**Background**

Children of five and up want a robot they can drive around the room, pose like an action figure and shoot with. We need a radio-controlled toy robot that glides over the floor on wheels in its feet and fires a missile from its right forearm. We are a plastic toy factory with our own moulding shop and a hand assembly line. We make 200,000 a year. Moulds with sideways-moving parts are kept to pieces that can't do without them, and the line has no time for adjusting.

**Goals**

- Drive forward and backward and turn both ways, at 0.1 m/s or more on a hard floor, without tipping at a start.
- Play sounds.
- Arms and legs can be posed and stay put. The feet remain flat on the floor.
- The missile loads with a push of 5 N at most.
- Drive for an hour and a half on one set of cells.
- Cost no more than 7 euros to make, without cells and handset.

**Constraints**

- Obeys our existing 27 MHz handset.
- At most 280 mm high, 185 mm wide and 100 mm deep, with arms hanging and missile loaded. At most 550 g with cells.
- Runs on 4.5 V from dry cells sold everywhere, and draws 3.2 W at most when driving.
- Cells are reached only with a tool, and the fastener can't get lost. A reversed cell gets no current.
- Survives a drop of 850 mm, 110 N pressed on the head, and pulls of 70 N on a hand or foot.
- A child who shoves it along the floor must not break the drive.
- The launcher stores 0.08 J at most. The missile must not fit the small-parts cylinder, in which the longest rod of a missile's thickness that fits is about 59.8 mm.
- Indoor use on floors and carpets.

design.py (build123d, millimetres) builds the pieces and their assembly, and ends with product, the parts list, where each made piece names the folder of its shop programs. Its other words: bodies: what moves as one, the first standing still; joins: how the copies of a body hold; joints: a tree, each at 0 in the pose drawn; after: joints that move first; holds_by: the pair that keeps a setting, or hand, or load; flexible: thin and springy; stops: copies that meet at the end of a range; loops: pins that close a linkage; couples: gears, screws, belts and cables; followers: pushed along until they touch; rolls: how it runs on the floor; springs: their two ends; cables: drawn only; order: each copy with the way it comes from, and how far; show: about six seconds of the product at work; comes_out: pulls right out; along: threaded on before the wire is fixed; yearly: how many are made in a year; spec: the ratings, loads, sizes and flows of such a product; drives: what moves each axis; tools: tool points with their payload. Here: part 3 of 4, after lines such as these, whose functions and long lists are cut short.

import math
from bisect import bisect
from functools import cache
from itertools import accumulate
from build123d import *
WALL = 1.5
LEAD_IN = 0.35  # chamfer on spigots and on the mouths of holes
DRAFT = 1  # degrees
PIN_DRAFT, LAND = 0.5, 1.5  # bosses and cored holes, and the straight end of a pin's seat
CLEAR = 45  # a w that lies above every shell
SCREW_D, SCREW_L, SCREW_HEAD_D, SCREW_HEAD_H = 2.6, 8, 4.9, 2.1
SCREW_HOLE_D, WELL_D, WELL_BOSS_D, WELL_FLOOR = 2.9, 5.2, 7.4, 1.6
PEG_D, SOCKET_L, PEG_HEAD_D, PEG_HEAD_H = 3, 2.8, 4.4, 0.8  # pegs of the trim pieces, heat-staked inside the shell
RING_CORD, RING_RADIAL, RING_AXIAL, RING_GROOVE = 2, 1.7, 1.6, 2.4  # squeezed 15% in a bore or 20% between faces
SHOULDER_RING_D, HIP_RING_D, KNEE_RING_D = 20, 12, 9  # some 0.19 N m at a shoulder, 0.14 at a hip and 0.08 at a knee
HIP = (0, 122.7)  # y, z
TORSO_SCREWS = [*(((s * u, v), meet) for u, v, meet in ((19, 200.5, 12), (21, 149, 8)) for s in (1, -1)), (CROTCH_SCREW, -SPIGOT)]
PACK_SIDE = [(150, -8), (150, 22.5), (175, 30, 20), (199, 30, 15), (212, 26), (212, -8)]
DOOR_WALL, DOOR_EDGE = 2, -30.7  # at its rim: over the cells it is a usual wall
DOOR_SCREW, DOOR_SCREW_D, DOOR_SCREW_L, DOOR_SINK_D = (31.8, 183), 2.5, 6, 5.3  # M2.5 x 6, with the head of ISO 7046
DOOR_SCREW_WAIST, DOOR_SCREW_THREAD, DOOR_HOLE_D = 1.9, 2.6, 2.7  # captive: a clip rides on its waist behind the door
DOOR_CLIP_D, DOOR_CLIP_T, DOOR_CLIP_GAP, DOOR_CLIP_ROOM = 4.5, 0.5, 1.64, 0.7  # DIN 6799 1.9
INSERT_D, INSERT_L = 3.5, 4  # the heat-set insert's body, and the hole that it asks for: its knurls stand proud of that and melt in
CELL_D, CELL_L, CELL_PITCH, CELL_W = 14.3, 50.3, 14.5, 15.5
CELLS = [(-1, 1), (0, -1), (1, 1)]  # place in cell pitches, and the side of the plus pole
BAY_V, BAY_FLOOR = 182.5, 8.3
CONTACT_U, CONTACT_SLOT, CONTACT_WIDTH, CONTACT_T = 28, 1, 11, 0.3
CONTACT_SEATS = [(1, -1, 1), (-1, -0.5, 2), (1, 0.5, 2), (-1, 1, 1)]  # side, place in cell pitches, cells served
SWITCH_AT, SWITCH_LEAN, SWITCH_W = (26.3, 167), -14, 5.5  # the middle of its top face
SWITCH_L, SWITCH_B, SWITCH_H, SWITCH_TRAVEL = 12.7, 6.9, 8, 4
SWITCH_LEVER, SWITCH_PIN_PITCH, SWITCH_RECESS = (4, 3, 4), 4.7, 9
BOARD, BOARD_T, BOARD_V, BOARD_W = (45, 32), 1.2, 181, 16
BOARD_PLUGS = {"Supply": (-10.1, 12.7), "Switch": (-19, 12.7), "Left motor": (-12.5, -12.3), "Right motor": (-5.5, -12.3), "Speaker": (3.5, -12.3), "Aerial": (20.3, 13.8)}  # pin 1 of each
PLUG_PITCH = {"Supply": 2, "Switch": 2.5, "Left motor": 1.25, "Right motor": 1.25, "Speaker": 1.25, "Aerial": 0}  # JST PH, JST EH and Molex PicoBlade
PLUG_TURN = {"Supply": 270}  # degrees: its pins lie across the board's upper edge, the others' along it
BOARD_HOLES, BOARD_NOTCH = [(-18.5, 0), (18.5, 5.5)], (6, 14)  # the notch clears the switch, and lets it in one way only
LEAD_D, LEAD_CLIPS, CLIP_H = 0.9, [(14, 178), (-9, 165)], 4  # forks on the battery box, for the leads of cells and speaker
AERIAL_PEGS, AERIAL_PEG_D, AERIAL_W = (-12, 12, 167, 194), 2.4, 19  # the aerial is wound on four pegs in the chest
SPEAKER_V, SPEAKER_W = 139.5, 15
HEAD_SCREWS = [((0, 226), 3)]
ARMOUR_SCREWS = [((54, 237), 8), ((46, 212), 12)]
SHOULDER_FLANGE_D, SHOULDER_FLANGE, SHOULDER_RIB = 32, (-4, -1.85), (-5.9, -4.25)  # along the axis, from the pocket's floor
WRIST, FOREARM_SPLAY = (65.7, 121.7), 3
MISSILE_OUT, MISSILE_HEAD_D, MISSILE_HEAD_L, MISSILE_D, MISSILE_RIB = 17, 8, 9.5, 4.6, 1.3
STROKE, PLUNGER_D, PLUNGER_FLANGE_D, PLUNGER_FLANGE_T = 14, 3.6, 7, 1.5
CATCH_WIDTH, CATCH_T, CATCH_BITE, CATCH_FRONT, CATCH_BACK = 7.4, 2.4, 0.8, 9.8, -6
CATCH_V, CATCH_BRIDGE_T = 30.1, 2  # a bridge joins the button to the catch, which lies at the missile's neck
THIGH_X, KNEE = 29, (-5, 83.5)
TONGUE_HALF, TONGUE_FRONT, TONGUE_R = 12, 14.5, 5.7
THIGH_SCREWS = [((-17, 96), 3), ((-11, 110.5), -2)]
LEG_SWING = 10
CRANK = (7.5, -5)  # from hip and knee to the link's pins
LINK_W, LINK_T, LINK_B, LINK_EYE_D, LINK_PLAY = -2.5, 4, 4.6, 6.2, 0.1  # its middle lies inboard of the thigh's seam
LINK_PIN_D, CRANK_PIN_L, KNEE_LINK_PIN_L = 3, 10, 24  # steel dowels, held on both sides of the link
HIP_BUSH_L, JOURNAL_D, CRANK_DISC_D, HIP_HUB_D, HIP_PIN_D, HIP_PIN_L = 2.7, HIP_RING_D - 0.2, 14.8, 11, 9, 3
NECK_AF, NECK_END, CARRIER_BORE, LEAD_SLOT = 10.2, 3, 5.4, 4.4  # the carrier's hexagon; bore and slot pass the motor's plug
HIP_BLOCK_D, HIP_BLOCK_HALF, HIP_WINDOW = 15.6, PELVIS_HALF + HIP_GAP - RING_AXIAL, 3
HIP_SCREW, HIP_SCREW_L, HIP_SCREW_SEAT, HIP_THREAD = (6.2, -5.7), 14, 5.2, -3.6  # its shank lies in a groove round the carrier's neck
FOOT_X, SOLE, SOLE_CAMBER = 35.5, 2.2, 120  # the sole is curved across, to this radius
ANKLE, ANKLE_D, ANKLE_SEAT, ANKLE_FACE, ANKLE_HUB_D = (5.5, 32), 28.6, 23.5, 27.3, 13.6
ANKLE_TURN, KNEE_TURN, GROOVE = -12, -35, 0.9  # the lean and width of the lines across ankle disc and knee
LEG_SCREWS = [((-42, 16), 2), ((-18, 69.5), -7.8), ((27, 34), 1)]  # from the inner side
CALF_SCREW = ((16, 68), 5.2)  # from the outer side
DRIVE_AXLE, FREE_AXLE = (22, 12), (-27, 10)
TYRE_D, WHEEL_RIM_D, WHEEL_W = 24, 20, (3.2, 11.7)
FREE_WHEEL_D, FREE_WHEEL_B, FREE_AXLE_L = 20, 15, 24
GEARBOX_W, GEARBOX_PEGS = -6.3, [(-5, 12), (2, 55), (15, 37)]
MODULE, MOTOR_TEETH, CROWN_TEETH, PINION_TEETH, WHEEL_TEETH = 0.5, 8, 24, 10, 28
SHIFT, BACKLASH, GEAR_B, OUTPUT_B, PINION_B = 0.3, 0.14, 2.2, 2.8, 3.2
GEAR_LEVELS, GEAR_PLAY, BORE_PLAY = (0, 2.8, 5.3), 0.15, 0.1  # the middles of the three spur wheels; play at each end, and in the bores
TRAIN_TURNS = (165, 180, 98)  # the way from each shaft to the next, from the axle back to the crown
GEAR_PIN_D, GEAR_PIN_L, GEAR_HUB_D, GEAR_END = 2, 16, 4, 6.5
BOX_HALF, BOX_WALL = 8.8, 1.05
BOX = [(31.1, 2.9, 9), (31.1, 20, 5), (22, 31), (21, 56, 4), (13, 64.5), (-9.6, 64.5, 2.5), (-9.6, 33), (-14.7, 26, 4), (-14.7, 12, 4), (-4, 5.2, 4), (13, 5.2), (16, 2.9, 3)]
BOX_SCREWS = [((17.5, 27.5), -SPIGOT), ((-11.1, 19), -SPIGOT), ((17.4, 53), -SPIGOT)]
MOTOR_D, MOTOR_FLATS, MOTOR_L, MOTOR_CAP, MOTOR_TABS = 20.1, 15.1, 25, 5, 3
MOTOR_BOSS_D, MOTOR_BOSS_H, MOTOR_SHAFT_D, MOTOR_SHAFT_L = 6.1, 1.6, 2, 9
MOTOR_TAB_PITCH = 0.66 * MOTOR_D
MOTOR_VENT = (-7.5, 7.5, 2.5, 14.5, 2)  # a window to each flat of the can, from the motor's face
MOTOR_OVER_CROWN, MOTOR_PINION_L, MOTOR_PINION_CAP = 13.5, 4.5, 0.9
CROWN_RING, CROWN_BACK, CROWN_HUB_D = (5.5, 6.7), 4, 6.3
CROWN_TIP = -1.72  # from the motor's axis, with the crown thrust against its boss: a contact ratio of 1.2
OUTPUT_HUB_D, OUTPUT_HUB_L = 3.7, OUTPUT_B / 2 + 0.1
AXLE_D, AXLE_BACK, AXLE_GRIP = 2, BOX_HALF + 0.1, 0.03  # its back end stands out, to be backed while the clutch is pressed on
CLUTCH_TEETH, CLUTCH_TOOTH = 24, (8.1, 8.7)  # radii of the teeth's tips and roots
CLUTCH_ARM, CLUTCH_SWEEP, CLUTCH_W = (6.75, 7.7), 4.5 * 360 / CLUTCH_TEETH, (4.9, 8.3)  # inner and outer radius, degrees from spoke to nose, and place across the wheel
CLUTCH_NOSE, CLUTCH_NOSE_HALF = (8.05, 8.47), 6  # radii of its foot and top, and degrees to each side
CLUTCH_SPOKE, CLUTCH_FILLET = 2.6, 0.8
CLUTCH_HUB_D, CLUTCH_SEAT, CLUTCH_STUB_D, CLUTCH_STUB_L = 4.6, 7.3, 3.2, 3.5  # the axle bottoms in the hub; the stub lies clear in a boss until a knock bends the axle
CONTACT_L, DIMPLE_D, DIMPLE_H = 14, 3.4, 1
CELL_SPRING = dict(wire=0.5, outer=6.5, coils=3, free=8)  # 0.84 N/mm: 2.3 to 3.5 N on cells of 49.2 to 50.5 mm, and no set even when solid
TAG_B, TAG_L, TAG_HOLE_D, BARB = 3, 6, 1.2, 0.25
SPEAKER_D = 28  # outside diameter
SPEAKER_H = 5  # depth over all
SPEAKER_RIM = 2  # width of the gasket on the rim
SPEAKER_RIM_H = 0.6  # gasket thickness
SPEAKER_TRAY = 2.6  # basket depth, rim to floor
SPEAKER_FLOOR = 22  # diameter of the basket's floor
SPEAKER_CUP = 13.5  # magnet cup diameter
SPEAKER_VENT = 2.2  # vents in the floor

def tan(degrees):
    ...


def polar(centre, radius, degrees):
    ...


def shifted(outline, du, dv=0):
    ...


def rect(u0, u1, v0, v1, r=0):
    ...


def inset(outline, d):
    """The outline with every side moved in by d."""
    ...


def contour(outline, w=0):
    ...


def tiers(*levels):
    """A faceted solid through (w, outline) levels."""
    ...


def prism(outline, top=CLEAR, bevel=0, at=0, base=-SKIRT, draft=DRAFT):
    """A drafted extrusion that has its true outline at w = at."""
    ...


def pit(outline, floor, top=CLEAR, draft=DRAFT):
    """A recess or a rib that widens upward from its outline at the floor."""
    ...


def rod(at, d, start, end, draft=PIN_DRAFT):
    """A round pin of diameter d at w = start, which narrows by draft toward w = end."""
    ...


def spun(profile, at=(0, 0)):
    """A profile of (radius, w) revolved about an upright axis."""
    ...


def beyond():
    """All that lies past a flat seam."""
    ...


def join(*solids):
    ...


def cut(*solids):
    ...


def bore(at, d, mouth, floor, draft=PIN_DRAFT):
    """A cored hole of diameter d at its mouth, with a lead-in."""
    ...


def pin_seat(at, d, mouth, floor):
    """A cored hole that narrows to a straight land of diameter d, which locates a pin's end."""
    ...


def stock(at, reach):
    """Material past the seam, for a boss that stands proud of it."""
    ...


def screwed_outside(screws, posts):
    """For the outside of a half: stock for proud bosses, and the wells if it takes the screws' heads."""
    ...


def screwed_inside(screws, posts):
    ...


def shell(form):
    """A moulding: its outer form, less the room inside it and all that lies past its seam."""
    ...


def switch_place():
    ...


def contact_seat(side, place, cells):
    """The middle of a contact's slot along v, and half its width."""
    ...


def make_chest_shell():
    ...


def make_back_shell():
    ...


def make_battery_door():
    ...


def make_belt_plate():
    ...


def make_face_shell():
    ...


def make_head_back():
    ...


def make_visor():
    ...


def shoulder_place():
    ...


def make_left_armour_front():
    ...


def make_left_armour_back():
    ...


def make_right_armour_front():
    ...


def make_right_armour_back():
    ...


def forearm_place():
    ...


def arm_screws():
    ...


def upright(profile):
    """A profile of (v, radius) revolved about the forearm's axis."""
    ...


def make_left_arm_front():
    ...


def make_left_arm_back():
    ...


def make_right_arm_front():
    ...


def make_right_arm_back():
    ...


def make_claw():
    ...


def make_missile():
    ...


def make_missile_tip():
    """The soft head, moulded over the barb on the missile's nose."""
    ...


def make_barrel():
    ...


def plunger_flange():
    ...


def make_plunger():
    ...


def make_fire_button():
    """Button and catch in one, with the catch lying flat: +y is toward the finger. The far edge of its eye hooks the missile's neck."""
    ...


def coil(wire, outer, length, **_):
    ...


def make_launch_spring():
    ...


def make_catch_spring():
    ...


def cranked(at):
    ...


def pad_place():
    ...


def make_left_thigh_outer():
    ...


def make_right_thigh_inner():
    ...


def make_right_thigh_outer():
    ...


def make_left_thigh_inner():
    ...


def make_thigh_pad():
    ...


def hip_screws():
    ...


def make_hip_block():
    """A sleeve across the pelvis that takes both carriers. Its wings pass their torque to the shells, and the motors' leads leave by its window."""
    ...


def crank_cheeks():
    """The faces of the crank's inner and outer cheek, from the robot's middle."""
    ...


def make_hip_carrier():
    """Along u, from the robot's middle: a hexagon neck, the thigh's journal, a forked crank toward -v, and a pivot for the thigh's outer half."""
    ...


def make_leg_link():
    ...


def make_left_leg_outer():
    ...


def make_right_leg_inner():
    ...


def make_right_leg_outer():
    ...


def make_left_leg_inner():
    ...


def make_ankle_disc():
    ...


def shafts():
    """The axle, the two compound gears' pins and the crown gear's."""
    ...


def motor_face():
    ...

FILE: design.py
def teeth(count, shift, low, high, tip):
    """Involute teeth of 20 degrees, with one tooth on +u."""
    pitch = MODULE * count / 2
    base, root, top = pitch * math.cos(math.radians(20)), pitch - MODULE * (1.25 - shift), pitch + MODULE * (tip + shift)
    involute = lambda r: math.tan(a := math.acos(min(base / r, 1))) - a
    half = lambda r: math.degrees((MODULE * (math.pi / 2 + 2 * shift * tan(20)) - BACKLASH / 2) / 2 / pitch + involute(pitch) - involute(r))
    start = max(base, root)
    edges = []
    for k in range(count):
        spot = lambda r, side: Vector(*polar((0, 0), r, 360 / count * k + side * half(r)), low)
        for side in (-1, 1):
            edges.append(Edge.make_three_point_arc(spot(start, side), spot((start + top) / 2, side), spot(top, side)))
            if root < start:
                edges.append(Edge.make_line(spot(root, side), spot(start, side)))
        edges += [Edge.make_line(spot(top, -1), spot(top, 1)), Edge.make_line(spot(root, 1), Vector(*polar((0, 0), root, 360 / count * (k + 1) - half(root)), low))]
    return Solid.extrude(Face(Wire(edges)), (0, 0, high - low))


def pinion_teeth(low, high):
    return teeth(PINION_TEETH, SHIFT, low, high, 0.9)


def wheel_teeth(wide):
    return teeth(WHEEL_TEETH, -SHIFT, -wide / 2, wide / 2, 1)


def gear_bore(low, high):
    r = (GEAR_PIN_D + BORE_PLAY) / 2
    return spun([(0, low - 0.1), (r + 0.4, low - 0.1), (r, low + 0.3), (r, high - 0.3), (r + 0.4, high + 0.1), (0, high + 0.1)])


def make_motor_pinion():
    """A light press, held by the knurl on the motor's shaft, which bottoms in it."""
    with BuildPart() as pinion:
        join(teeth(MOTOR_TEETH, SHIFT, 0, MOTOR_PINION_L + MOTOR_PINION_CAP, 0.9))
        cut(bore((0, 0), MOTOR_SHAFT_D - 0.02, -0.1, MOTOR_PINION_L, 0))
    return pinion.part


def make_crown_gear():
    pitch = -MODULE * (MOTOR_TEETH / 2 + SHIFT)
    root, top = pitch - 1.25 * MODULE, CROWN_TIP
    tooth = Solid.extrude(Face(Plane.YZ.offset(CROWN_RING[0]) * contour([(-0.5, root - 0.1), (0.5, root - 0.1), (0.1, top), (-0.1, top)])), (CROWN_RING[1] - CROWN_RING[0], 0, 0))
    shoulder = GEAR_LEVELS[2] - GEAR_B / 2 - 2 * GEAR_PLAY
    with BuildPart() as gear:
        join(rod((0, 0), 2 * CROWN_RING[1] + 0.6, -CROWN_BACK, root, 0), rod((0, 0), CROWN_HUB_D, shoulder, root, -PIN_DRAFT), pinion_teeth(shoulder, GEAR_END))
        add([Rot(Z=360 / CROWN_TEETH * k) * tooth for k in range(CROWN_TEETH)])
        cut(gear_bore(-CROWN_BACK, GEAR_END))
    return gear.part


def make_compound_gear():
    with BuildPart() as gear:
        join(wheel_teeth(GEAR_B), pinion_teeth(-PINION_B - GEAR_B / 2, -GEAR_B / 2))
        cut(gear_bore(-PINION_B - GEAR_B / 2, GEAR_B / 2))
    return gear.part


def make_output_gear():
    """Moulded onto the knurl of the drive axle."""
    with BuildPart() as gear:
        join(wheel_teeth(OUTPUT_B), *(rod((0, 0), OUTPUT_HUB_D, way * OUTPUT_B / 2, way * OUTPUT_HUB_L, DRAFT) for way in (1, -1)))
        cut(rod((0, 0), AXLE_D, -10, 10, 0))
    return gear.part


def gear_ends():
    """How far each shaft's bosses stand from the middle, on the crown's side and on the other. The teeth thrust the crown onto its boss."""
    ends = [(OUTPUT_HUB_L, OUTPUT_HUB_L), *((PINION_B + GEAR_B / 2 - w, w + GEAR_B / 2) for w in GEAR_LEVELS[1:])]
    return [*((a + GEAR_PLAY, b + GEAR_PLAY) for a, b in ends), (CROWN_BACK + 0.02, GEAR_END + GEAR_PLAY)]


@cache
def gearbox_form(cover):
    floor = BOX_HALF - BOX_WALL
    u, v = motor_face()
    with BuildPart() as outside:
        join(prism(BOX, BOX_HALF, bevel=1.8))
        join(*(spun([(0, floor), (PEG_D / 2, floor), (PEG_D / 2, BOX_HALF + 2.4), (PEG_D / 2 - 0.5, BOX_HALF + 3), (0, BOX_HALF + 3)], at) for at in GEARBOX_PEGS))
        join(*(stock(at, 3) for at in shafts()[2:3] if not cover))
        screwed_outside(BOX_SCREWS, not cover)
    with BuildPart() as inside:
        join(beyond(), prism(inset(BOX, BOX_WALL), floor, bevel=1))
        screwed_inside(BOX_SCREWS, not cover)
        for k, (at, ends) in enumerate(zip(shafts(), gear_ends())):
            cut(rod(at, GEAR_HUB_D, ends[cover], CLEAR, -PIN_DRAFT))
            join(pin_seat(at, GEAR_PIN_D + (0.05 if k else 0.14), ends[cover], GEAR_PIN_L / 2 + 0.1 if k else BOX_HALF + 0.1))
        # The motor's cradle: a bulkhead at its face, and a rib along one side of its can
        cut(pit(rect(u - 12, u + 12, v - 1.4, v - 0.2), 0.1, draft=PIN_DRAFT), pit(rect(u + MOTOR_D / 2 + 0.1, u + MOTOR_D / 2 + 1.2, v - 1, v + 12), 0.1, draft=PIN_DRAFT))
        join(Pos(u) * upright(rect(v - 2, v + MOTOR_L + 3, 0, MOTOR_BOSS_D / 2 + 0.05)), prism(shifted(rect(*MOTOR_VENT), u, v), BOX_HALF + 1, at=floor, base=floor - 1))
        join(*(prism(rect(u + side * MOTOR_TAB_PITCH / 2 - 1, u + side * MOTOR_TAB_PITCH / 2 + 1, v + MOTOR_L - 1, v + MOTOR_L + 3), 1.6) for side in (1, -1)))
    return outside.part, inside.part


def make_gearbox_cover():
    return shell(gearbox_form(True))


def make_gearbox_case():
    return mirror(shell(gearbox_form(False)), Plane.XY)


def axle_end():
    return WHEEL_W[0] + CLUTCH_SEAT - GEARBOX_W


def pin(d, low, high, edge=0.2):
    return spun([(0, low), (d / 2 - edge, low), (d / 2, low + edge), (d / 2, high - edge), (d / 2 - edge, high), (0, high)])


def make_drive_axle():
    """Knurled under the output gear and under the clutch. It turns at 140 rpm at most, in greased holes of the gearbox."""
    with BuildPart() as axle:
        join(pin(AXLE_D, -AXLE_BACK, axle_end(), 0.3))
    return axle.part


def make_drive_wheel():
    """It is free on the clutch's hub, and is driven by the teeth inside its rim."""
    r, wide, hole, hub = WHEEL_RIM_D / 2, WHEEL_W[1] - WHEEL_W[0], CLUTCH_HUB_D / 2 + 0.08, CLUTCH_W[0] - 0.15
    teeth_at = lambda grow: [polar((0, 0), CLUTCH_TOOTH[1 - k % 2] + grow, 180 / CLUTCH_TEETH * k) for k in range(2 * CLUTCH_TEETH)]
    with BuildPart() as wheel:
        rim = [(r + 0.75, 0), (r + 0.8, 0.5), (r + 0.75, 1), (r + 0.14, 1), (r, wide)]
        join(spun([(hole + 1, -0.3), (hole + 1.2, 0), *rim, (0, wide), (0, -0.3)]))
        cut(tiers((1.3, teeth_at(-0.06)), (wide - 0.5, teeth_at(0.02)), (wide + 0.1, teeth_at(0.4))))
        join(rod((0, 0), 2 * hole + 2.4, 1, hub))
        cut(spun([(0, -1), (hole, -1), (hole, hub - LEAD_IN), (hole + LEAD_IN, hub + 0.01), (0, hub + 0.01)]))
    return wheel.part


def make_wheel_clutch():
    """A hub that is pressed onto the axle, and two spokes with a curved spring arm to each side, whose round noses lie in the wheel's teeth."""
    (inner, outer), (low, high), r, wide = CLUTCH_ARM, CLUTCH_W, CLUTCH_HUB_D / 2, WHEEL_W[1] - WHEEL_W[0]
    (foot, top), start, tip = CLUTCH_NOSE, CLUTCH_SWEEP - CLUTCH_NOSE_HALF, CLUTCH_SWEEP + CLUTCH_NOSE_HALF
    at = lambda radius, turn: polar((0, 0), radius, turn)
    root = at(inner, math.degrees(math.asin(CLUTCH_SPOKE / 2 / inner)))
    with BuildPart() as clutch:
        with BuildSketch(Plane.XY.offset(low).rotated((0, 0, CLUTCH_SWEEP))) as arms:
            with BuildLine():
                Polyline(root, (0, CLUTCH_SPOKE / 2), (0, 0), (outer, 0))
                ThreePointArc((outer, 0), at(outer, start / 2), at(outer, start))
                Line(at(outer, start), at(foot, start))
                ThreePointArc(at(foot, start), at(top, CLUTCH_SWEEP), at(foot, tip))
                Line(at(foot, tip), at(inner, tip))
                ThreePointArc(at(inner, tip), at(inner, tip / 2), root)
            make_face()
            fillet(arms.vertices().sort_by_distance(root)[0], CLUTCH_FILLET)
            mirror(about=Plane.XZ)
            mirror(about=Plane.YZ)
            Circle(r + 1.1)
        extrude(amount=high - low, dir=(0, 0, 1))
        stub, end = CLUTCH_STUB_D / 2, wide + CLUTCH_STUB_L
        join(spun([(0, -0.2), (r - LEAD_IN, -0.2), (r - 0.04, 0.2), (r, low), (r, wide), (stub, wide), (stub - 0.03, end - LEAD_IN), (stub - LEAD_IN, end), (0, end)]))
        cut(bore((0, 0), AXLE_D - AXLE_GRIP, -0.2, CLUTCH_SEAT, 0))
    return clutch.part


def make_tyre():
    r, wide, hole = TYRE_D / 2, WHEEL_W[1] - WHEEL_W[0], 0.98 * WHEEL_RIM_D / 2  # stretched onto the rim
    with BuildPart() as tyre:
        join(spun([(hole, 1), (r, 1, 0.6), (r, wide, 0.6), (hole, wide)]))
    return tyre.part


def make_free_wheel():
    r, half, hole = FREE_WHEEL_D / 2, FREE_WHEEL_B / 2, GEAR_PIN_D / 2 + 0.1
    side = [(r - 0.15, half, 0.5), (r - 1.3, half), (r - 1.4, 0.6), (2.35, 0.6), (2.2, half + 0.2), (hole + 0.3, half + 0.2), (hole, half - 0.1)]
    with BuildPart() as wheel:
        join(spun([(r, 0), *side, *((a, -w, *rest) for a, w, *rest in reversed(side))]))
    return wheel.part


# ======== Battery contacts and board


def contact_outline(cells):
    """In the flat: x rises from the bay's floor. Barbs on the edges bite into the slot, and an end contact has a solder tag."""
    half = contact_seat(1, 0, cells)[1] - 0.05
    edge = [(0, half - 0.6), (0.8, half), (2, half), (4, half + BARB), (5, half + BARB), (5.2, half), (CONTACT_L, half, 1)]
    tag = [(0, -TAG_B / 2), (-TAG_L, -TAG_B / 2, 1), (-TAG_L, TAG_B / 2, 1), (0, TAG_B / 2)] if cells == 1 else []
    return edge + [(x, -y, *r) for x, y, *r in reversed(edge)] + tag


def dimple_places(cells):
    return [(CELL_W - BAY_FLOOR - 0.02, (k - (cells - 1) / 2) * CELL_PITCH) for k in range(cells)]


def contact(cells):
    r = DIMPLE_D / 2
    with BuildPart() as plate:
        with BuildSketch():
            add(Face(contour(contact_outline(cells))))
            if cells == 1:
                with Locations((TAG_B / 2 - TAG_L, 0)):
                    Circle(TAG_HOLE_D / 2, mode=Mode.SUBTRACT)
        extrude(amount=CONTACT_T, dir=(0, 0, 1))
        for level, mode in ((CONTACT_T, Mode.ADD), (0, Mode.SUBTRACT)):
            with Locations(*((*at, level) for at in dimple_places(cells))):
                Cone(r + DIMPLE_H, r, DIMPLE_H, align=(Align.CENTER, Align.CENTER, Align.MIN), mode=mode)
    return plate.part


def plus_pole():
    """How far a dimple's top lies from the middle of the bay."""
    return CONTACT_U - CONTACT_T - DIMPLE_H


def cell_spring_length():
    return CONTACT_U - CONTACT_T + plus_pole() - CELL_L


def make_cell_spring():
    return coil(length=cell_spring_length(), **CELL_SPRING)


def make_end_contact():
    return contact(1)


def make_bridge_contact():
    return contact(2)


def make_receiver_board():
    with BuildPart() as board:
        with BuildSketch():
            Rectangle(*BOARD)
            with Locations((-BOARD[0] / 2, -BOARD[1] / 2)):
                RectangleRounded(2 * BOARD_NOTCH[0], 2 * BOARD_NOTCH[1], 1, mode=Mode.SUBTRACT)
            with Locations(*((-u, v) for u, v in BOARD_HOLES)):
                Circle(SCREW_HOLE_D / 2, mode=Mode.SUBTRACT)
        extrude(amount=BOARD_T)
    return board.part


# ======== Bought parts


def cross_recess(top, head, deep):
    cut(*(Rot(Z=turn) * pit(rect(-0.275 * head, 0.275 * head, -0.3, 0.3), top - deep, top + 1, 0) for turn in (0, 90)))


def make_screw(length=SCREW_L):
    r, head, high = SCREW_D / 2, SCREW_HEAD_D / 2, SCREW_HEAD_H
    with BuildPart() as screw:
        join(spun([(0, -length), (r - 1.05, -length), (r, 2.1 - length), (r, 0), (head, 0), (head, 0.6 * high), (0.67 * head, high), (0, high)]))
        cross_recess(high, SCREW_HEAD_D, high / 2)
    return screw.part


def make_hip_screw():
    return make_screw(HIP_SCREW_L)


def make_door_screw():
    r, sink, land = DOOR_SCREW_D / 2, DOOR_SINK_D / 2, 0.3
    with BuildPart() as screw:
        waist, thread = DOOR_SCREW_WAIST / 2, DOOR_SCREW_THREAD - DOOR_SCREW_L
        join(spun([(0, -DOOR_SCREW_L), (r - 0.25, -DOOR_SCREW_L), (r, 0.25 - DOOR_SCREW_L), (r, thread), (waist, thread), (waist, waist - sink), (sink - land, -land), (sink - land, 0), (0, 0)]))
        cross_recess(0, 2 * (sink - land), 1)
    return screw.part


def make_door_clip():
    with BuildPart() as clip:
        with BuildSketch():
            Circle(DOOR_CLIP_D / 2)
            Circle(DOOR_SCREW_WAIST / 2, mode=Mode.SUBTRACT)
            Rectangle(DOOR_CLIP_D, DOOR_CLIP_GAP, align=(Align.MIN, Align.CENTER), mode=Mode.SUBTRACT)
        extrude(amount=DOOR_CLIP_T)
    return clip.part


def make_door_insert():
    with BuildPart() as insert:
        with BuildSketch():
            Circle(INSERT_D / 2)
            Circle(DOOR_SCREW_D / 2, mode=Mode.SUBTRACT)
        extrude(amount=-INSERT_L)
    return insert.part


def o_ring(d):
    with BuildPart() as ring:
        Torus((d + RING_CORD) / 2, RING_CORD / 2)
    return ring.part


def make_shoulder_friction_ring():
    return o_ring(SHOULDER_RING_D)


def make_hip_friction_ring():
    return o_ring(HIP_RING_D)


def make_knee_friction_ring():
    return o_ring(KNEE_RING_D)


def make_crank_pin():
    return pin(LINK_PIN_D, 0, CRANK_PIN_L, 0.3)


def make_knee_link_pin():
    return pin(LINK_PIN_D, 0, KNEE_LINK_PIN_L, 0.3)


def make_gear_pin():
    return pin(GEAR_PIN_D, 0, GEAR_PIN_L)


def make_free_axle():
    return pin(GEAR_PIN_D, 0, FREE_AXLE_L)


def make_cell():
    r, can = CELL_D / 2, CELL_L - 1.2
    return spun([(0, 0), (r - 0.4, 0), (r, 0.5), (r, can - 0.5), (r - 0.4, can), (2.55, can), (2.55, CELL_L), (0, CELL_L)])


def make_motor():
    top = Align.CENTER, Align.CENTER, Align.MAX
    with BuildPart() as motor:
        for start, length, less in ((0, MOTOR_L - MOTOR_CAP, 0), (MOTOR_CAP - MOTOR_L, MOTOR_CAP, 1)):  # can and end cap
            with BuildSketch(Plane.XY.offset(start)):
                Circle((MOTOR_D - less) / 2)
                Rectangle(MOTOR_D + 1, MOTOR_FLATS - less, mode=Mode.INTERSECT)
            extrude(amount=-length)
        fillet(motor.faces().sort_by(Axis.Z)[-1].edges(), 0.9)
        Cylinder(MOTOR_BOSS_D / 2, MOTOR_BOSS_H, align=(Align.CENTER, Align.CENTER, Align.MIN))
        Cylinder(MOTOR_SHAFT_D / 2 + 0.02, 2 * MOTOR_BOSS_H + 2, mode=Mode.SUBTRACT)
        with Locations((0, 0, -MOTOR_L)):
            Cylinder(MOTOR_BOSS_D / 2, MOTOR_TABS / 2, align=top)
            with GridLocations(MOTOR_TAB_PITCH, 0, 2, 1):  # terminals
                Box(0.4, 2, MOTOR_TABS, align=top)
    return motor.part


def make_motor_shaft():
    return pin(MOTOR_SHAFT_D, -MOTOR_BOSS_H - 0.9, MOTOR_SHAFT_L)


def make_switch_body():
    with BuildPart() as body:
        with Locations((0, 0, SWITCH_H / 2)):
            Box(SWITCH_L - 0.4, SWITCH_B - 0.4, SWITCH_H)
            with Locations((0, 0, 0.4)):  # steel frame
                Box(SWITCH_L, SWITCH_B, SWITCH_H - 0.8)
        with Locations((0, 0, SWITCH_H)):
            Box(SWITCH_LEVER[0] + SWITCH_TRAVEL + 0.2, SWITCH_LEVER[1] + 0.2, 2, mode=Mode.SUBTRACT)
        with Locations((0, 0, -1.2)), GridLocations(SWITCH_PIN_PITCH, 0, 3, 1):
            Box(1.2, 0.4, 4)
    return body.part


def make_switch_lever():
    with BuildPart() as lever:
        with Locations((-SWITCH_TRAVEL / 2, 0, SWITCH_H - 0.95)):
            Box(*SWITCH_LEVER[:2], SWITCH_LEVER[2] + 0.95, align=(Align.CENTER, Align.CENTER, Align.MIN))
    return lever.part


def make_speaker_basket():
    a, b, g = SPEAKER_D / 2 - SPEAKER_RIM - 0.8, SPEAKER_FLOOR / 2, -SPEAKER_RIM_H
    with BuildPart() as basket:
        with BuildSketch(Plane.XZ):  # 0.5 mm sheet, pressed to a tray with a flat rim
            with BuildLine():
                Polyline((0, -SPEAKER_TRAY), (b, -SPEAKER_TRAY), (a, g), (SPEAKER_D / 2, g), (SPEAKER_D / 2, g - 0.5), (a + 0.5, g - 0.5), (b + 0.4, -SPEAKER_TRAY - 0.5), (0, -SPEAKER_TRAY - 0.5), close=True)
            make_face()
        revolve(axis=Axis.Z)
        with PolarLocations((SPEAKER_CUP + SPEAKER_FLOOR) / 4, 6):
            Cylinder(SPEAKER_VENT / 2, 100, mode=Mode.SUBTRACT)
        with Locations((0, 0, -SPEAKER_H)):
            Cylinder(SPEAKER_CUP / 2, SPEAKER_H - SPEAKER_TRAY, align=(Align.CENTER, Align.CENTER, Align.MIN))  # the magnet in its cup
        fillet(basket.edges().group_by(Axis.Z)[0], 0.5)
    return basket.part


def make_speaker_cone():
    a, g, c = SPEAKER_D / 2 - SPEAKER_RIM, -SPEAKER_RIM_H, SPEAKER_CUP * 0.36
    roll, low = 0.07 * SPEAKER_D, -SPEAKER_TRAY + 0.6
    with BuildPart() as cone:
        with BuildSketch(Plane.XZ):  # rim, roll, cone and dome: one curve drawn twice, 0.25 mm apart
            with BuildLine():
                for up in (0, 0.25):
                    Line((a - 0.02, g + up), (a - 0.8, g + up))
                    ThreePointArc((a - 0.8, g + up), (a - 0.8 - roll / 2, g + up + 0.1 * roll), (a - 0.8 - roll, g + up))
                    Line((a - 0.8 - roll, g + up), (c, low + up))
                    ThreePointArc((c, low + up), (c / 2, low + up + 0.19 * c), (0, low + up + 0.25 * c))
                Line((a - 0.02, g), (a - 0.02, g + 0.25))
                Line((0, low + 0.25 * c), (0, low + 0.25 * c + 0.25))
            make_face()
        revolve(axis=Axis.Z)
    return cone.part


def make_speaker_gasket():
    with BuildPart() as gasket:
        Cylinder(SPEAKER_D / 2, SPEAKER_RIM_H, align=(Align.CENTER, Align.CENTER, Align.MAX))
        Cylinder(SPEAKER_D / 2 - SPEAKER_RIM, SPEAKER_RIM_H, align=(Align.CENTER, Align.CENTER, Align.MAX), mode=Mode.SUBTRACT)
    return gasket.part


def make_speaker_terminals():
    wide = (SPEAKER_FLOOR - SPEAKER_CUP) / 2 - 0.6
    with BuildPart() as terminals:
        with Locations((0, -(SPEAKER_FLOOR + SPEAKER_CUP) / 4, -SPEAKER_TRAY - 0.5)):
            Box(SPEAKER_CUP * 0.38, wide, 0.6, align=(Align.CENTER, Align.CENTER, Align.MAX))
        with Locations((-SPEAKER_CUP * 0.1, -(SPEAKER_FLOOR + SPEAKER_CUP) / 4, -SPEAKER_TRAY - 1.1), (SPEAKER_CUP * 0.1, -(SPEAKER_FLOOR + SPEAKER_CUP) / 4, -SPEAKER_TRAY - 1.1)):
            Cylinder(min(wide, SPEAKER_CUP * 0.2) * 0.4, 0.2, align=(Align.CENTER, Align.CENTER, Align.MAX))  # solder
    return terminals.part


# ======== Places in the robot. Side 1 is its left, at +x.
SIDES = {"Left": 1, "Right": -1}
BODY = Location(Plane.XZ)
FLIP = Rot(Y=180)


def facing(side):
    return Location() if side > 0 else FLIP


def leg_place(side, x):
    return Location(Plane((side * x, 0, 0), x_dir=(0, 1, 0), z_dir=(1, 0, 0)))


def thigh_at(side):
    return leg_place(side, THIGH_X)


def foot_at(side):
    return leg_place(side, FOOT_X)

def gearbox_at(side):
    return leg_place(side, FOOT_X + GEARBOX_W)


def shoulder_at(side):
    return BODY * facing(side) * shoulder_place() * Rot(Y=90)


def carrier_at(side):
    return Location(Plane((0, *HIP), x_dir=(side, 0, 0), z_dir=(0, side * CRANK[1], -side * CRANK[0])))


def motor_at(side):
    return gearbox_at(side) * Pos(*motor_face()) * Rot(X=90)


def screws_at(place, screws, heads, hand=1):
    """heads: the side of the seam, 1 or -1, from which the screws go in."""
    return [place * Pos(hand * u, v, heads * (WELL_FLOOR - meet)) * facing(heads) for (u, v), meet in screws]


def gear_turns():
    """The angles at which the output gear, the compound gears, the crown gear and the motor's pinion stand in mesh."""
    turns = list(accumulate(TRAIN_TURNS, lambda turn, way: way + 180 + 180 / PINION_TEETH - (turn - way) * WHEEL_TEETH / PINION_TEETH, initial=0))
    return turns + [-(turns[3] - 180 / CROWN_TEETH) * CROWN_TEETH / MOTOR_TEETH]


def gear_at(side, k, w=0):
    return gearbox_at(side) * Pos(*shafts()[k], w) * Rot(Z=gear_turns()[k])


def contact_at(side, place, cells):
    return Location(Plane((side * CONTACT_U, BAY_FLOOR + 0.02, contact_seat(side, place, cells)[0]), x_dir=(0, 1, 0), z_dir=(-side, 0, 0)))


def cell_spring_at(place, side):
    return Pos(side * (CONTACT_T - CONTACT_U), CELL_W, BAY_V + place * CELL_PITCH) * Rot(Y=90 * side)


LAUNCHER = Location(Plane((-WRIST[0], 0, WRIST[1]), x_dir=(-1, 0, tan(FOREARM_SPLAY)), z_dir=(tan(FOREARM_SPLAY), 0, 1)))
SWITCH = BODY * switch_place() * Pos(-SWITCH_H, 0, SWITCH_W) * Location(Plane((0, 0, 0), x_dir=(0, 1, 0), z_dir=(1, 0, 0)))
BOARD_PLACE = BODY * Pos(0, BOARD_V, BOARD_W) * FLIP
SPEAKER = BODY * Pos(0, SPEAKER_V, -SPEAKER_W) * Rot(X=180)
DOOR_FASTENING = BODY * Pos(*DOOR_SCREW, -PACK_SIDE[2][1]) * FLIP
LINK_LEAN = math.degrees(math.atan2(KNEE[0] - HIP[0], HIP[1] - KNEE[1]))
BOTH = (1, -1)
SCREWS = {
    "Torso screw": screws_at(BODY, TORSO_SCREWS, -1),
    "Head screw": screws_at(BODY, HEAD_SCREWS, -1),
    "Armour screw": [at for side in BOTH for at in screws_at(BODY, ARMOUR_SCREWS, -1, side)],
    "Arm screw": [at for side in BOTH for at in screws_at(BODY, arm_screws(), -1, side)],
    "Thigh screw": [at for side in BOTH for at in screws_at(thigh_at(side), THIGH_SCREWS, -side)],
    "Leg screw": [at for side in BOTH for at in screws_at(foot_at(side), LEG_SCREWS, -side) + screws_at(foot_at(side), [CALF_SCREW], side)],
    "Gearbox screw": [at for side in BOTH for at in screws_at(gearbox_at(side), BOX_SCREWS, 1)],
    "Hip screw": [Pos(0, *HIP) * Pos(*at, HIP_SCREW_SEAT) for at in hip_screws()],
    "Board screw": [BOARD_PLACE * Pos(-u, v, BOARD_T) for u, v in BOARD_HOLES],
}

if __name__ == "__main__":
    shoulder_ring, hip_ring, knee_ring, crank_pin, link_pin = make_shoulder_friction_ring(), make_hip_friction_ring(), make_knee_friction_ring(), make_crank_pin(), make_knee_link_pin()
    screw, ankle_disc, pad, carrier, link = make_screw(), make_ankle_disc(), make_thigh_pad(), make_hip_carrier(), make_leg_link()
    case, cover, motor, shaft, pinion = make_gearbox_case(), make_gearbox_cover(), make_motor(), make_motor_shaft(), make_motor_pinion()
    crown_gear, compound, output, gear_pin, axle = make_crown_gear(), make_compound_gear(), make_output_gear(), make_gear_pin(), make_drive_axle()
    wheel, clutch, tyre, free_wheel, free_axle = make_drive_wheel(), make_wheel_clutch(), make_tyre(), make_free_wheel(), make_free_axle()
    cell, cell_spring, end_contact, bridge_contact, hip_screw = make_cell(), make_cell_spring(), make_end_contact(), make_bridge_contact(), make_hip_screw()
    assembly = Compound(children=[
        BODY * make_chest_shell(),  # Chest shell-1
        BODY * make_back_shell(),  # Back shell-1
        BODY * make_belt_plate(),  # Belt plate-1
        BODY * make_battery_door(),  # Battery door-1
        DOOR_FASTENING * make_door_screw(),  # Door screw-1
        DOOR_FASTENING * Pos(0, 0, -DOOR_WALL - DOOR_CLIP_T - 0.1) * make_door_clip(),  # Door clip-1
        DOOR_FASTENING * Pos(0, 0, -DOOR_WALL - DOOR_CLIP_ROOM) * make_door_insert(),  # Door insert-1
        *[Pos(way * (plus_pole() - CELL_L), CELL_W, BAY_V + k * CELL_PITCH) * Rot(Y=90 * way) * cell for k, way in CELLS],  # Cell
        *[cell_spring_at(k, way) * cell_spring for k, way in CELLS],  # Cell spring
        *[contact_at(*seat) * end_contact for seat in CONTACT_SEATS if seat[2] == 1],  # End contact
        *[contact_at(*seat) * bridge_contact for seat in CONTACT_SEATS if seat[2] == 2],  # Bridge contact
        SWITCH * make_switch_body(),  # Switch body-1
        SWITCH * make_switch_lever(),  # Switch lever-1
        BOARD_PLACE * make_receiver_board(),  # Receiver board-1
        SPEAKER * make_speaker_basket(),  # Speaker basket-1
        SPEAKER * make_speaker_cone(),  # Speaker cone-1
        SPEAKER * make_speaker_gasket(),  # Speaker gasket-1
        SPEAKER * make_speaker_terminals(),  # Speaker terminals-1
        BODY * make_face_shell(),  # Face shell-1
        BODY * make_head_back(),  # Head back-1
        BODY * make_visor(),  # Visor-1
        BODY * make_left_armour_front(),  # Left armour front-1
        BODY * make_left_armour_back(),  # Left armour back-1
        BODY * make_right_armour_front(),  # Right armour front-1
        BODY * make_right_armour_back(),  # Right armour back-1
        *[shoulder_at(side) * Pos(0, 0, SHOULDER_FLANGE[0] - RING_GROOVE / 2) * shoulder_ring for side in BOTH],  # Shoulder friction ring
        BODY * make_left_arm_front(),  # Left arm front-1
        BODY * make_left_arm_back(),  # Left arm back-1
        BODY * forearm_place() * make_claw(),  # Claw-1
        BODY * make_right_arm_front(),  # Right arm front-1
        BODY * make_right_arm_back(),  # Right arm back-1
        LAUNCHER * make_barrel(),  # Barrel-1
        LAUNCHER * make_plunger(),  # Plunger-1
        LAUNCHER * Pos(0, 0, plunger_flange() + PLUNGER_FLANGE_T) * make_launch_spring(),  # Launch spring-1
        LAUNCHER * Pos(0, 0, CATCH_V) * make_fire_button(),  # Fire button-1
        LAUNCHER * Pos(0, CATCH_BACK, CATCH_V) * Rot(X=90) * make_catch_spring(),  # Catch spring-1
        LAUNCHER * Pos(0, 0, -MISSILE_OUT) * make_missile(),  # Missile-1
        LAUNCHER * Pos(0, 0, -MISSILE_OUT) * make_missile_tip(),  # Missile tip-1
        Pos(0, *HIP) * make_hip_block(),  # Hip block-1
        *[carrier_at(side) * carrier for side in BOTH],  # Hip carrier
        *[Pos(side * (HIP_BLOCK_HALF + RING_AXIAL / 2), *HIP) * Rot(Y=90) * hip_ring for side in BOTH],  # Hip friction ring
        *[Pos(side * crank_cheeks()[0][0], *cranked(HIP)) * Rot(Y=90 * side) * crank_pin for side in BOTH],  # Crank pin
        thigh_at(1) * make_left_thigh_outer(),  # Left thigh outer-1
        thigh_at(1) * make_left_thigh_inner(),  # Left thigh inner-1
        thigh_at(-1) * make_right_thigh_outer(),  # Right thigh outer-1
        thigh_at(-1) * make_right_thigh_inner(),  # Right thigh inner-1
        *[thigh_at(side) * pad_place() * facing(side) * pad for side in BOTH],  # Thigh pad
        *[thigh_at(side) * Pos(*cranked(HIP), side * LINK_W) * Rot(Z=LINK_LEAN) * link for side in BOTH],  # Leg link
        *[thigh_at(side) * Pos(*cranked(KNEE), -KNEE_LINK_PIN_L / 2) * link_pin for side in BOTH],  # Knee link pin
        *[thigh_at(side) * Pos(*KNEE, way * (TONGUE_HALF + 0.3 + RING_GROOVE / 2)) * knee_ring for side in BOTH for way in (side, -side)],  # Knee friction ring
        foot_at(1) * make_left_leg_outer(),  # Left leg outer-1
        foot_at(1) * make_left_leg_inner(),  # Left leg inner-1
        foot_at(-1) * make_right_leg_outer(),  # Right leg outer-1
        foot_at(-1) * make_right_leg_inner(),  # Right leg inner-1
        *[foot_at(side) * Pos(*ANKLE, way * ANKLE_SEAT) * Rot(Z=ANKLE_TURN) * facing(way) * ankle_disc for side in BOTH for way in (side, -side)],  # Ankle disc
        *[gearbox_at(side) * case for side in BOTH],  # Gearbox case
        *[gearbox_at(side) * cover for side in BOTH],  # Gearbox cover
        *[motor_at(side) * motor for side in BOTH],  # Motor
        *[motor_at(side) * shaft for side in BOTH],  # Motor shaft
        *[motor_at(side) * Pos(0, 0, MOTOR_SHAFT_L - MOTOR_PINION_L) * Rot(Z=gear_turns()[4]) * pinion for side in BOTH],  # Motor pinion
        *[gear_at(side, 3) * crown_gear for side in BOTH],  # Crown gear
        *[gear_at(side, k, GEAR_LEVELS[k]) * compound for side in BOTH for k in (1, 2)],  # Compound gear
        *[gear_at(side, 0) * output for side in BOTH],  # Output gear
        *[gear_at(side, k, -GEAR_PIN_L / 2) * gear_pin for side in BOTH for k in (1, 2, 3)],  # Gear pin
        *[gear_at(side, 0) * facing(side) * axle for side in BOTH],  # Drive axle
        *[foot_at(side) * Pos(*DRIVE_AXLE, side * WHEEL_W[0]) * facing(side) * wheel for side in BOTH],  # Drive wheel
        *[foot_at(side) * Pos(*DRIVE_AXLE, side * WHEEL_W[0]) * facing(side) * tyre for side in BOTH],  # Tyre
        *[foot_at(side) * Pos(*DRIVE_AXLE, side * WHEEL_W[0]) * facing(side) * clutch for side in BOTH],  # Wheel clutch
        *[foot_at(side) * Pos(*FREE_AXLE) * free_wheel for side in BOTH],  # Free wheel
        *[foot_at(side) * Pos(*FREE_AXLE, -FREE_AXLE_L / 2) * free_axle for side in BOTH],  # Free axle
        *[at * screw for at in SCREWS["Torso screw"]],  # Torso screw
        *[at * screw for at in SCREWS["Head screw"]],  # Head screw
        *[at * screw for at in SCREWS["Armour screw"]],  # Armour screw
        *[at * screw for at in SCREWS["Arm screw"]],  # Arm screw
        *[at * screw for at in SCREWS["Thigh screw"]],  # Thigh screw
        *[at * screw for at in SCREWS["Leg screw"]],  # Leg screw
        *[at * screw for at in SCREWS["Gearbox screw"]],  # Gearbox screw
        *[at * hip_screw for at in SCREWS["Hip screw"]],  # Hip screw
        *[at * screw for at in SCREWS["Board screw"]],  # Board screw
    ])


# ======== The product
WHITE, BLACK, NATURAL = "#f1eff2 plastic", "#141414 plastic", "#f4f1e6 plastic"
X, Y, Z = [1, 0, 0], [0, 1, 0], [0, 0, 1]
FRONT, BACK, DOWN, MINUS_X = [0, -1, 0], Y, [0, 0, -1], [-1, 0, 0]
RATIO = CROWN_TEETH / MOTOR_TEETH * (WHEEL_TEETH / PINION_TEETH) ** 3
MOTOR = "small brushed DC motor 130, 6 V, 12500 rpm, knurled shaft, with 100 nF suppressor, 220 mm lead and PicoBlade plug"
LOUDSPEAKER = "small loudspeaker 28 x 5, 8 ohm, 0.5 W"
SLIDE_SWITCH = "slide switch SPDT, 12.7 x 6.9, 4 mm travel, lever 4"


def spot(place, *point):
    return [round(c, 3) for c in (place * Pos(*point)).position]


def way(place, *direction):
    return [round(b - a, 4) for a, b in zip(place.position, (place * Pos(*direction)).position)]


def made(material, finish, *names, **more):
    return {name: {"folder": name.lower().replace(" ", "_"), "material": material, "finish": finish, **more} for name in names}


def copies(name, side, each=1):
    """The copies of a piece that belong to one side of the robot."""
    return [f"{name}-{k + 1 + each * (side < 0)}" for k in range(each)]


def one(name, side):
    return copies(name, side)[0]


def put(names, direction=None, travel=40, **more):
    return {"put": [names] if isinstance(names, str) else names, **({"from": direction, "travel": travel} if direction else {}), **more}


def leg_bodies(name, side):
    low = name.lower()
    return {
        f"{low} thigh": [f"{name} thigh outer-1", f"{name} thigh inner-1", one("Thigh pad", side), *copies("Thigh screw", side, 2), *copies("Knee friction ring", side, 2)],
        f"{low} link": copies("Leg link", side),
        f"{low} foot": [f"{name} leg outer-1", f"{name} leg inner-1", *copies("Ankle disc", side, 2), *copies("Leg screw", side, 4), *copies("Gearbox screw", side, 3), *copies("Gear pin", side, 3),
                        *(one(piece, side) for piece in ("Gearbox case", "Gearbox cover", "Motor", "Free axle", "Knee link pin"))],
        f"{low} drive wheel": [one(piece, side) for piece in ("Drive axle", "Output gear", "Wheel clutch", "Drive wheel", "Tyre")],
        f"{low} third gear": copies("Compound gear", side, 2)[:1],
        f"{low} second gear": copies("Compound gear", side, 2)[1:],
        f"{low} crown gear": copies("Crown gear", side),
        f"{low} rotor": [one("Motor shaft", side), one("Motor pinion", side)],
        f"{low} free wheel": copies("Free wheel", side),
    }


def hinge(name, on, moves, at, axis=X, **more):
    return {"name": name, "type": "hinge", "on": on, "moves": moves, "at": at, "axis": axis, **more}


def side_joints(name, side):
    low, foot, swing = name.lower(), f"{name.lower()} foot", [-LEG_SWING, LEG_SWING]
    lift = way(shoulder_at(side), 0, 0, -side)
    return [
        hinge(f"{low} shoulder", "torso", f"{low} arm", spot(shoulder_at(side), 0, 0, 0), lift, range=ARM_SWING, holds_by=[one("Shoulder friction ring", side), f"{name} arm front-1"]),
        hinge(f"{low} hip", "torso", f"{low} thigh", [side * THIGH_X, *HIP], range=swing, holds_by=[one("Hip friction ring", side), f"{name} thigh inner-1"]),
        # Knee and link have no range of their own: the loop turns them as far as the hip, and keeps the sole level
        hinge(f"{low} knee", f"{low} thigh", foot, [side * THIGH_X, *KNEE], holds_by=[copies("Knee friction ring", side, 2)[0], f"{name} leg outer-1"]),
        hinge(f"{low} link", "torso", f"{low} link", [side * (THIGH_X + LINK_W), *cranked(HIP)]),
        *(hinge(f"{low} {body}", foot, f"{low} {body}", spot(gear_at(side, k), 0, 0, 0)) for k, body in enumerate(("drive wheel", "third gear", "second gear", "crown gear"))),
        hinge(f"{low} rotor", foot, f"{low} rotor", spot(motor_at(side), 0, 0, 0), [0, 0, -1]),
        hinge(f"{low} free wheel", foot, f"{low} free wheel", [side * FOOT_X, *FREE_AXLE]),
    ]


def gear_train(name, side):
    third, second = copies("Compound gear", side, 2)
    train = [("drive wheel", one("Output gear", side)), ("third gear", third), ("second gear", second), ("crown gear", one("Crown gear", side)), ("rotor", one("Motor pinion", side))]
    ratios = [-WHEEL_TEETH / PINION_TEETH] * 3 + [-CROWN_TEETH / MOTOR_TEETH]
    return [{"follows": f"{name.lower()} {b}", "drive": f"{name.lower()} {a}", "ratio": ratio, "between": [second_copy, first_copy]} for (a, first_copy), (b, second_copy), ratio in zip(train, train[1:], ratios)]


def side_joins(name, side):
    outer, inner = copies("Ankle disc", side, 2)
    staked = [(one("Thigh pad", side), f"{name} thigh outer-1"), (outer, f"{name} leg outer-1"), (inner, f"{name} leg inner-1")]
    pressed = [(one(a, side), one(b, side)) for a, b in (("Motor pinion", "Motor shaft"), ("Wheel clutch", "Drive axle"), ("Tyre", "Drive wheel"), ("Crank pin", "Hip carrier"))]
    pressed.append((one("Hip carrier", side), "Hip block-1"))
    moulded_on = [(one("Output gear", side), one("Drive axle", side))]
    return [[*two, how] for how, pairs in (("stake", staked), ("press", pressed), ("overmould", moulded_on)) for two in pairs]


def leg_order(name, side):
    out, inward, own = [side, 0, 0], [-side, 0, 0], lambda piece: one(piece, side)
    third, second = copies("Compound gear", side, 2)
    outer_disc, inner_disc = copies("Ankle disc", side, 2)
    outer_ring, inner_ring = copies("Knee friction ring", side, 2)
    *screws, calf_screw = copies("Leg screw", side, 4)
    return [
        {"group": f"{name} motor", "steps": [put([own("Motor"), own("Motor shaft")]), put(own("Motor pinion"), [0, 0, -1], 10)]},
        {"group": f"{name} axle", "steps": [put(own("Drive axle")), put(own("Output gear"), inward, 16)]},  # the gear is moulded on, not pushed on
        {"group": f"{name} wheel", "steps": [put(own("Drive wheel")), put(own("Tyre"), out, 12), put(own("Wheel clutch"), out, 12)]},
        {"group": f"{name} gearbox", "steps": [
            put(own("Gearbox case")), put(copies("Gear pin", side, 3), X, 20), put(f"@{name} axle", X), put(third, X, 20), put(own("Crown gear"), X, 20), put(second, X, 20),
            put(f"@{name} motor", X, 25), put(own("Gearbox cover"), X, 30), put(copies("Gearbox screw", side, 3), X, 20), put(f"@{name} wheel", out, 15)]},
        {"group": f"{name} padded half", "steps": [put(f"{name} thigh outer-1"), put(own("Thigh pad"), out, 15)]},
        {"group": f"{name} outer half", "steps": [put(f"{name} leg outer-1"), put(outer_disc, out, 12)]},
        {"group": f"{name} crank", "steps": [put(own("Hip carrier")), put(own("Leg link"), way(carrier_at(side), 0, -1, 0), 12), put(own("Crank pin"), inward, 12)]},
        # The motor's lead is passed through the carrier and laid in the open thigh, with its plug at the hip and the gearbox beside the knee
        {"group": f"{name} thigh", "steps": [
            put(f"{name} thigh inner-1"), put(f"@{name} crank", out, 35), put(f"@{name} padded half", out, 25), put(copies("Thigh screw", side, 2), inward, 35),
            put(outer_ring, out, 12), put(inner_ring, inward, 12), put(own("Hip friction ring"), inward, 20)]},
        {"group": f"{name} leg", "steps": [
            put(f"{name} leg inner-1"), put(inner_disc, inward, 12), put(f"@{name} gearbox", out), put(own("Free axle"), out, 20), put(own("Free wheel"), out, 30), put(own("Knee link pin"), out, 20),
            put(f"@{name} thigh", out), put(f"@{name} outer half", out), put(screws, inward), put(calf_screw, out)]},
    ]


def arm_order(name, side, *contents):
    return [
        {"group": f"{name} arm", "steps": [put(f"{name} arm back-1"), *contents, put(f"{name} arm front-1", FRONT), put(copies("Arm screw", side, 3), BACK, 25),
                                           put(one("Shoulder friction ring", side), way(shoulder_at(side), 0, 0, -1), 8)]},
        {"group": f"{name} shoulder", "steps": [put(f"{name} armour back-1"), put(f"@{name} arm", FRONT, 50), put(f"{name} armour front-1", FRONT, 45), put(copies("Armour screw", side, 2), BACK, 45)]},
    ]


def lead(colour, *stations):
    """A 28 AWG lead through (body, point, direction) stations."""
    return {"d": LEAD_D, "finish": f"{colour} plastic", "through": [[body, [round(c, 2) for c in at], list(direction)] for body, at, direction in stations]}


def torso_lead(colour, *stations):
    return lead(colour, *(("torso", *station) for station in stations))


def plug(name, pin=1):
    """Where a lead leaves the board."""
    x, y = polar(BOARD_PLUGS[name], PLUG_PITCH[name] * (pin - 1), PLUG_TURN.get(name, 0))
    return spot(BOARD_PLACE, x, y, BOARD_T)


def out_of_plug(name, pin):
    x, _, z = plug(name, pin)
    return (plug(name, pin), BACK), ((x, -6.5, z), BACK)


def into_plug(name, pin):
    return [(at, FRONT) for at, _ in reversed(out_of_plug(name, pin))]


def motor_lead(name, side, pole):
    thigh, foot, x = f"{name.lower()} thigh", f"{name.lower()} foot", side * THIGH_X
    out, apart, fork = (side, 0, 0), 0.6 * pole, THIGH_X + LINK_W
    in_carrier = lambda u, w=0: spot(carrier_at(side), u, apart, w)
    round_hub = lambda turn: ((side * fork + apart, *polar(HIP, HIP_HUB_D / 2 + 2, turn)), (0, *polar((0, 0), 1, turn + 90)))
    through_hip = [((side * 0.8, apart, HIP[1] + 6), DOWN), (in_carrier(NECK_END + 2), out), (in_carrier(fork - 4.5), out), (in_carrier(fork, 4.2), way(carrier_at(side), 0, 0, 1))]
    over_hub = [] if side > 0 else [round_hub(100), round_hub(140), round_hub(185)]
    in_torso = [*out_of_plug(f"{name} motor", 1 + (pole < 0)), ((side * 4 + 5 + 2 * apart, -2.5, 160), DOWN), ((side * 2, apart, 142), DOWN), *through_hip, *over_hub]
    in_thigh = [((side * fork + apart, -5, 111), DOWN), ((x + apart, -4, 98), DOWN), ((x + apart, KNEE[0] - 3, 84), DOWN), ((x + apart, KNEE[0] - 3, 76), DOWN)]
    terminal = spot(motor_at(side), MOTOR_TAB_PITCH / 2 * pole, 0, -MOTOR_L - MOTOR_TABS)
    in_foot = [((x + apart, 0, 66.8), BACK)] * (pole > 0) + [(terminal, DOWN)]
    return lead("red" if pole > 0 else "black", *((body, *station) for body, stations in (("torso", in_torso), (thigh, in_thigh), (foot, in_foot)) for station in stations))


def in_clip(k, pole, direction):
    (x, z), y = LEAD_CLIPS[k], BAY_FLOOR - WALL - CLIP_H / 2
    return (x + pole * (LEAD_D / 2 - 0.03), y, z), direction


def speaker_lead(pole):
    """130 mm beyond its clip, stowed behind the belt."""
    pad, apart = spot(SPEAKER, -pole * SPEAKER_CUP * 0.1, -(SPEAKER_FLOOR + SPEAKER_CUP) / 4, -SPEAKER_TRAY - 1.3), 0.6 * pole
    slack = [((-14, 2 + apart, 171), MINUS_X), ((-21, -2 + apart, 162), DOWN), ((-13, -6 + apart, 143), (0.4, 0, -1)), ((0, -12 + apart, 136), X), ((12, -10 + apart, 147), Z), ((1, -7 + apart, 157), MINUS_X), ((-4, -2.5 + apart, 163), Z)]
    return torso_lead("yellow", (pad, FRONT), ((pad[0] - 3, 5.5, 154), (-0.6, 0, 1)), in_clip(1, -pole, Z), *slack, *into_plug("Speaker", 1 + (pole > 0)))


def tag(k):
    return spot(contact_at(*CONTACT_SEATS[k]), TAG_B / 2 - TAG_L, 0, CONTACT_T)


def battery_lead(pole):
    """110 mm beyond its clip, stowed behind the board."""
    apart = 0.6 * pole
    to_clip = [(tag(0), (-1, 0, 1)), ((22, 4.5, 172.5), MINUS_X)] if pole > 0 else [(tag(3), X), ((-20, 5.3, 193), (1, 0, -0.8)), ((7, 5.5, 170), X)]
    slack = [((8, 2.5 + apart, 185), MINUS_X), ((-3, 1 + apart, 175), (-1, 0, -0.5)), ((-16, -1 + apart, 175), MINUS_X), ((-23, -1 + apart, 183), Z), ((-14, -1 + apart, 192), X), ((5, -1.5 + apart, 193.7), X)]
    return torso_lead("red" if pole > 0 else "black", *to_clip, in_clip(0, pole, Z), *slack, *into_plug("Supply", 1 + (pole < 0)))


def switch_lead(pin):
    end, back = spot(SWITCH, SWITCH_PIN_PITCH * (1 - pin), 0, -3.2), way(SWITCH, 0, 0, -1)
    return torso_lead("red", (end, back), ((11 - 3 * pin, -3.5, 174 + pin), Z), ((19 - 2 * pin, -2 - pin, 187), (0.4, 0, 1)), *into_plug("Switch", pin))


def aerial():
    """250 mm of wire, wound twice round its pegs before the board goes in. Its far end is open."""
    (left, right, low, high), r = AERIAL_PEGS, AERIAL_PEG_D / 2 + 1.6
    x, y, z = plug("Aerial")
    turns = []
    for y_turn in (-AERIAL_W - 0.5, -AERIAL_W - 2.5):
        for (u, v), turn in (((left, low), 180), ((right, low), 270), ((right, high), 0), ((left, high), 90)):
            turns += [((polar((u, v), r, a)[0], y_turn, polar((u, v), r, a)[1]), (polar((0, 0), 1, a + 90)[0], 0, polar((0, 0), 1, a + 90)[1])) for a in (turn, turn + 90)]
    return torso_lead("white", ((x, y - BOARD_T, z), FRONT), ((left - r - 0.4, -AERIAL_W - 0.5, 186), DOWN), *turns)


ARM_SWING = [-121, 121]
BARREL_OUT = way(LAUNCHER, 0, 0, -1)
LEFT_RIGHT = SIDES.items()
SPRUNG_CONTACTS = [("Cell spring-1", "Bridge contact-1"), ("Cell spring-2", "Bridge contact-2"), ("Cell spring-3", "End contact-2")]

product = {
    "name": "Radio-controlled toy robot",
    "yearly": 200000,
    "pieces": {
        **made("ABS", WHITE, "Chest shell", "Back shell", "Battery door", "Face shell", "Head back"),
        **made("ABS", WHITE, "Belt plate", "Ankle disc", set=True),
        **made("ABS", BLACK, "Visor", "Thigh pad", set=True),
        **made("ABS", WHITE, *(f"{name} {part} {half}" for name in SIDES for part in ("armour", "arm") for half in ("front", "back"))),
        **made("ABS", WHITE, *(f"{name} {part} {half}" for name in SIDES for part in ("thigh", "leg") for half in ("outer", "inner"))),
        **made("ABS", BLACK, "Claw", "Barrel", "Gearbox case", "Gearbox cover", "Drive wheel"),
        **made("PA6-GF30", BLACK, "Hip block", "Hip carrier", "Leg link"),
        **made("acetal (POM)", NATURAL, "Plunger", "Motor pinion", "Crown gear", "Compound gear", "Output gear", "Wheel clutch"),
        **made("acetal (POM)", WHITE, "Fire button"),
        **made("acetal (POM)", BLACK, "Free wheel"),
        **made("PP", BLACK, "Missile"),
        **made("TPE", "black rubber", "Missile tip", "Tyre"),
        **made("stainless steel 304", "steel", "Launch spring", "Catch spring"),
        **made("cold-heading steel C10C", "nickel", "Drive axle"),
        **made("stainless steel 304", "nickel", "Cell spring"),
        **made("steel DC01", "nickel", "End contact", "Bridge contact"),
        **made("FR4", "green", "Receiver board"),
        **{name: {"bought": f"TAPPING {SCREW_D}x{HIP_SCREW_L if name == 'Hip screw' else SCREW_L}"} for name in SCREWS},
        "Door screw": {"bought": "captive countersunk cross-recess screw M2.5 x 6, waisted shank", "material": "steel", "finish": "zinc steel", "grams": 0.22,
                       "threads": [{"male": True, "d": DOOR_SCREW_D, "pitch": 0.45, "from": [0, 0, DOOR_SCREW_THREAD - DOOR_SCREW_L], "to": [0, 0, -DOOR_SCREW_L]}]},
        "Door clip": {"bought": "DIN6799 1.9"},
        "Door insert": {"bought": "INSERT M2.5x4"},
        "Gear pin": {"bought": "ISO2338 2x16"},
        "Free axle": {"bought": "ISO2338 2x24"},
        "Crank pin": {"bought": "ISO2338 3x10"},
        "Knee link pin": {"bought": "ISO2338 3x24"},
        "Shoulder friction ring": {"bought": "ORING 20x2"},
        "Hip friction ring": {"bought": "ORING 12x2"},
        "Knee friction ring": {"bought": "ORING 9x2"},
        "Cell": {"bought": "CELL AA", "grams": 23},
        "Motor": {"bought": MOTOR, "material": "steel", "finish": "zinc steel", "grams": 16.6},
        "Motor shaft": {"bought": MOTOR, "material": "steel", "finish": "steel", "grams": 0.27},
        "Switch body": {"bought": SLIDE_SWITCH, "material": "zinc steel", "finish": "zinc steel", "grams": 1.54},
        "Switch lever": {"bought": SLIDE_SWITCH, "material": "pom", "finish": WHITE, "grams": 0.3},
        "Speaker basket": {"bought": LOUDSPEAKER, "material": "zinc steel", "finish": "zinc steel", "grams": 5.2},
        "Speaker cone": {"bought": LOUDSPEAKER, "material": "paper or polyester film", "finish": "black", "grams": 0.16, "flexible": True},
        "Speaker gasket": {"bought": LOUDSPEAKER, "material": "grey board", "finish": "grey", "grams": 0.08},
        "Speaker terminals": {"bought": LOUDSPEAKER, "material": "epoxy board with solder pads", "finish": "green", "grams": 0.03},
    },
    "bodies": {
        "torso": [],
        "switch": ["Switch lever-1"],
        "left arm": ["Left arm front-1", "Left arm back-1", "Claw-1", *copies("Arm screw", 1, 3)],
        "right arm": ["Right arm front-1", "Right arm back-1", "Barrel-1", "Launch spring-1", "Catch spring-1", *copies("Arm screw", -1, 3)],
        "fire button": ["Fire button-1"],
        "plunger": ["Plunger-1"],
        "missile": ["Missile-1", "Missile tip-1"],
        **leg_bodies("Left", 1),
        **leg_bodies("Right", -1),
    },
    "joins": [
        ["Belt plate-1", "Chest shell-1", "stake"], ["Visor-1", "Face shell-1", "stake"], ["Speaker gasket-1", "Back shell-1", "glue"], ["Missile tip-1", "Missile-1", "overmould"],
        ["Door insert-1", "Back shell-1", "press"],  # set hot, down to the floor of its hole
        *([f"{kind} contact-{k}", "Back shell-1", "press"] for kind in ("End", "Bridge") for k in (1, 2)),
        *([spring, plate, "weld"] for spring, plate in SPRUNG_CONTACTS),  # spot welds
        *(entry for name, side in LEFT_RIGHT for entry in side_joins(name, side)),
    ],
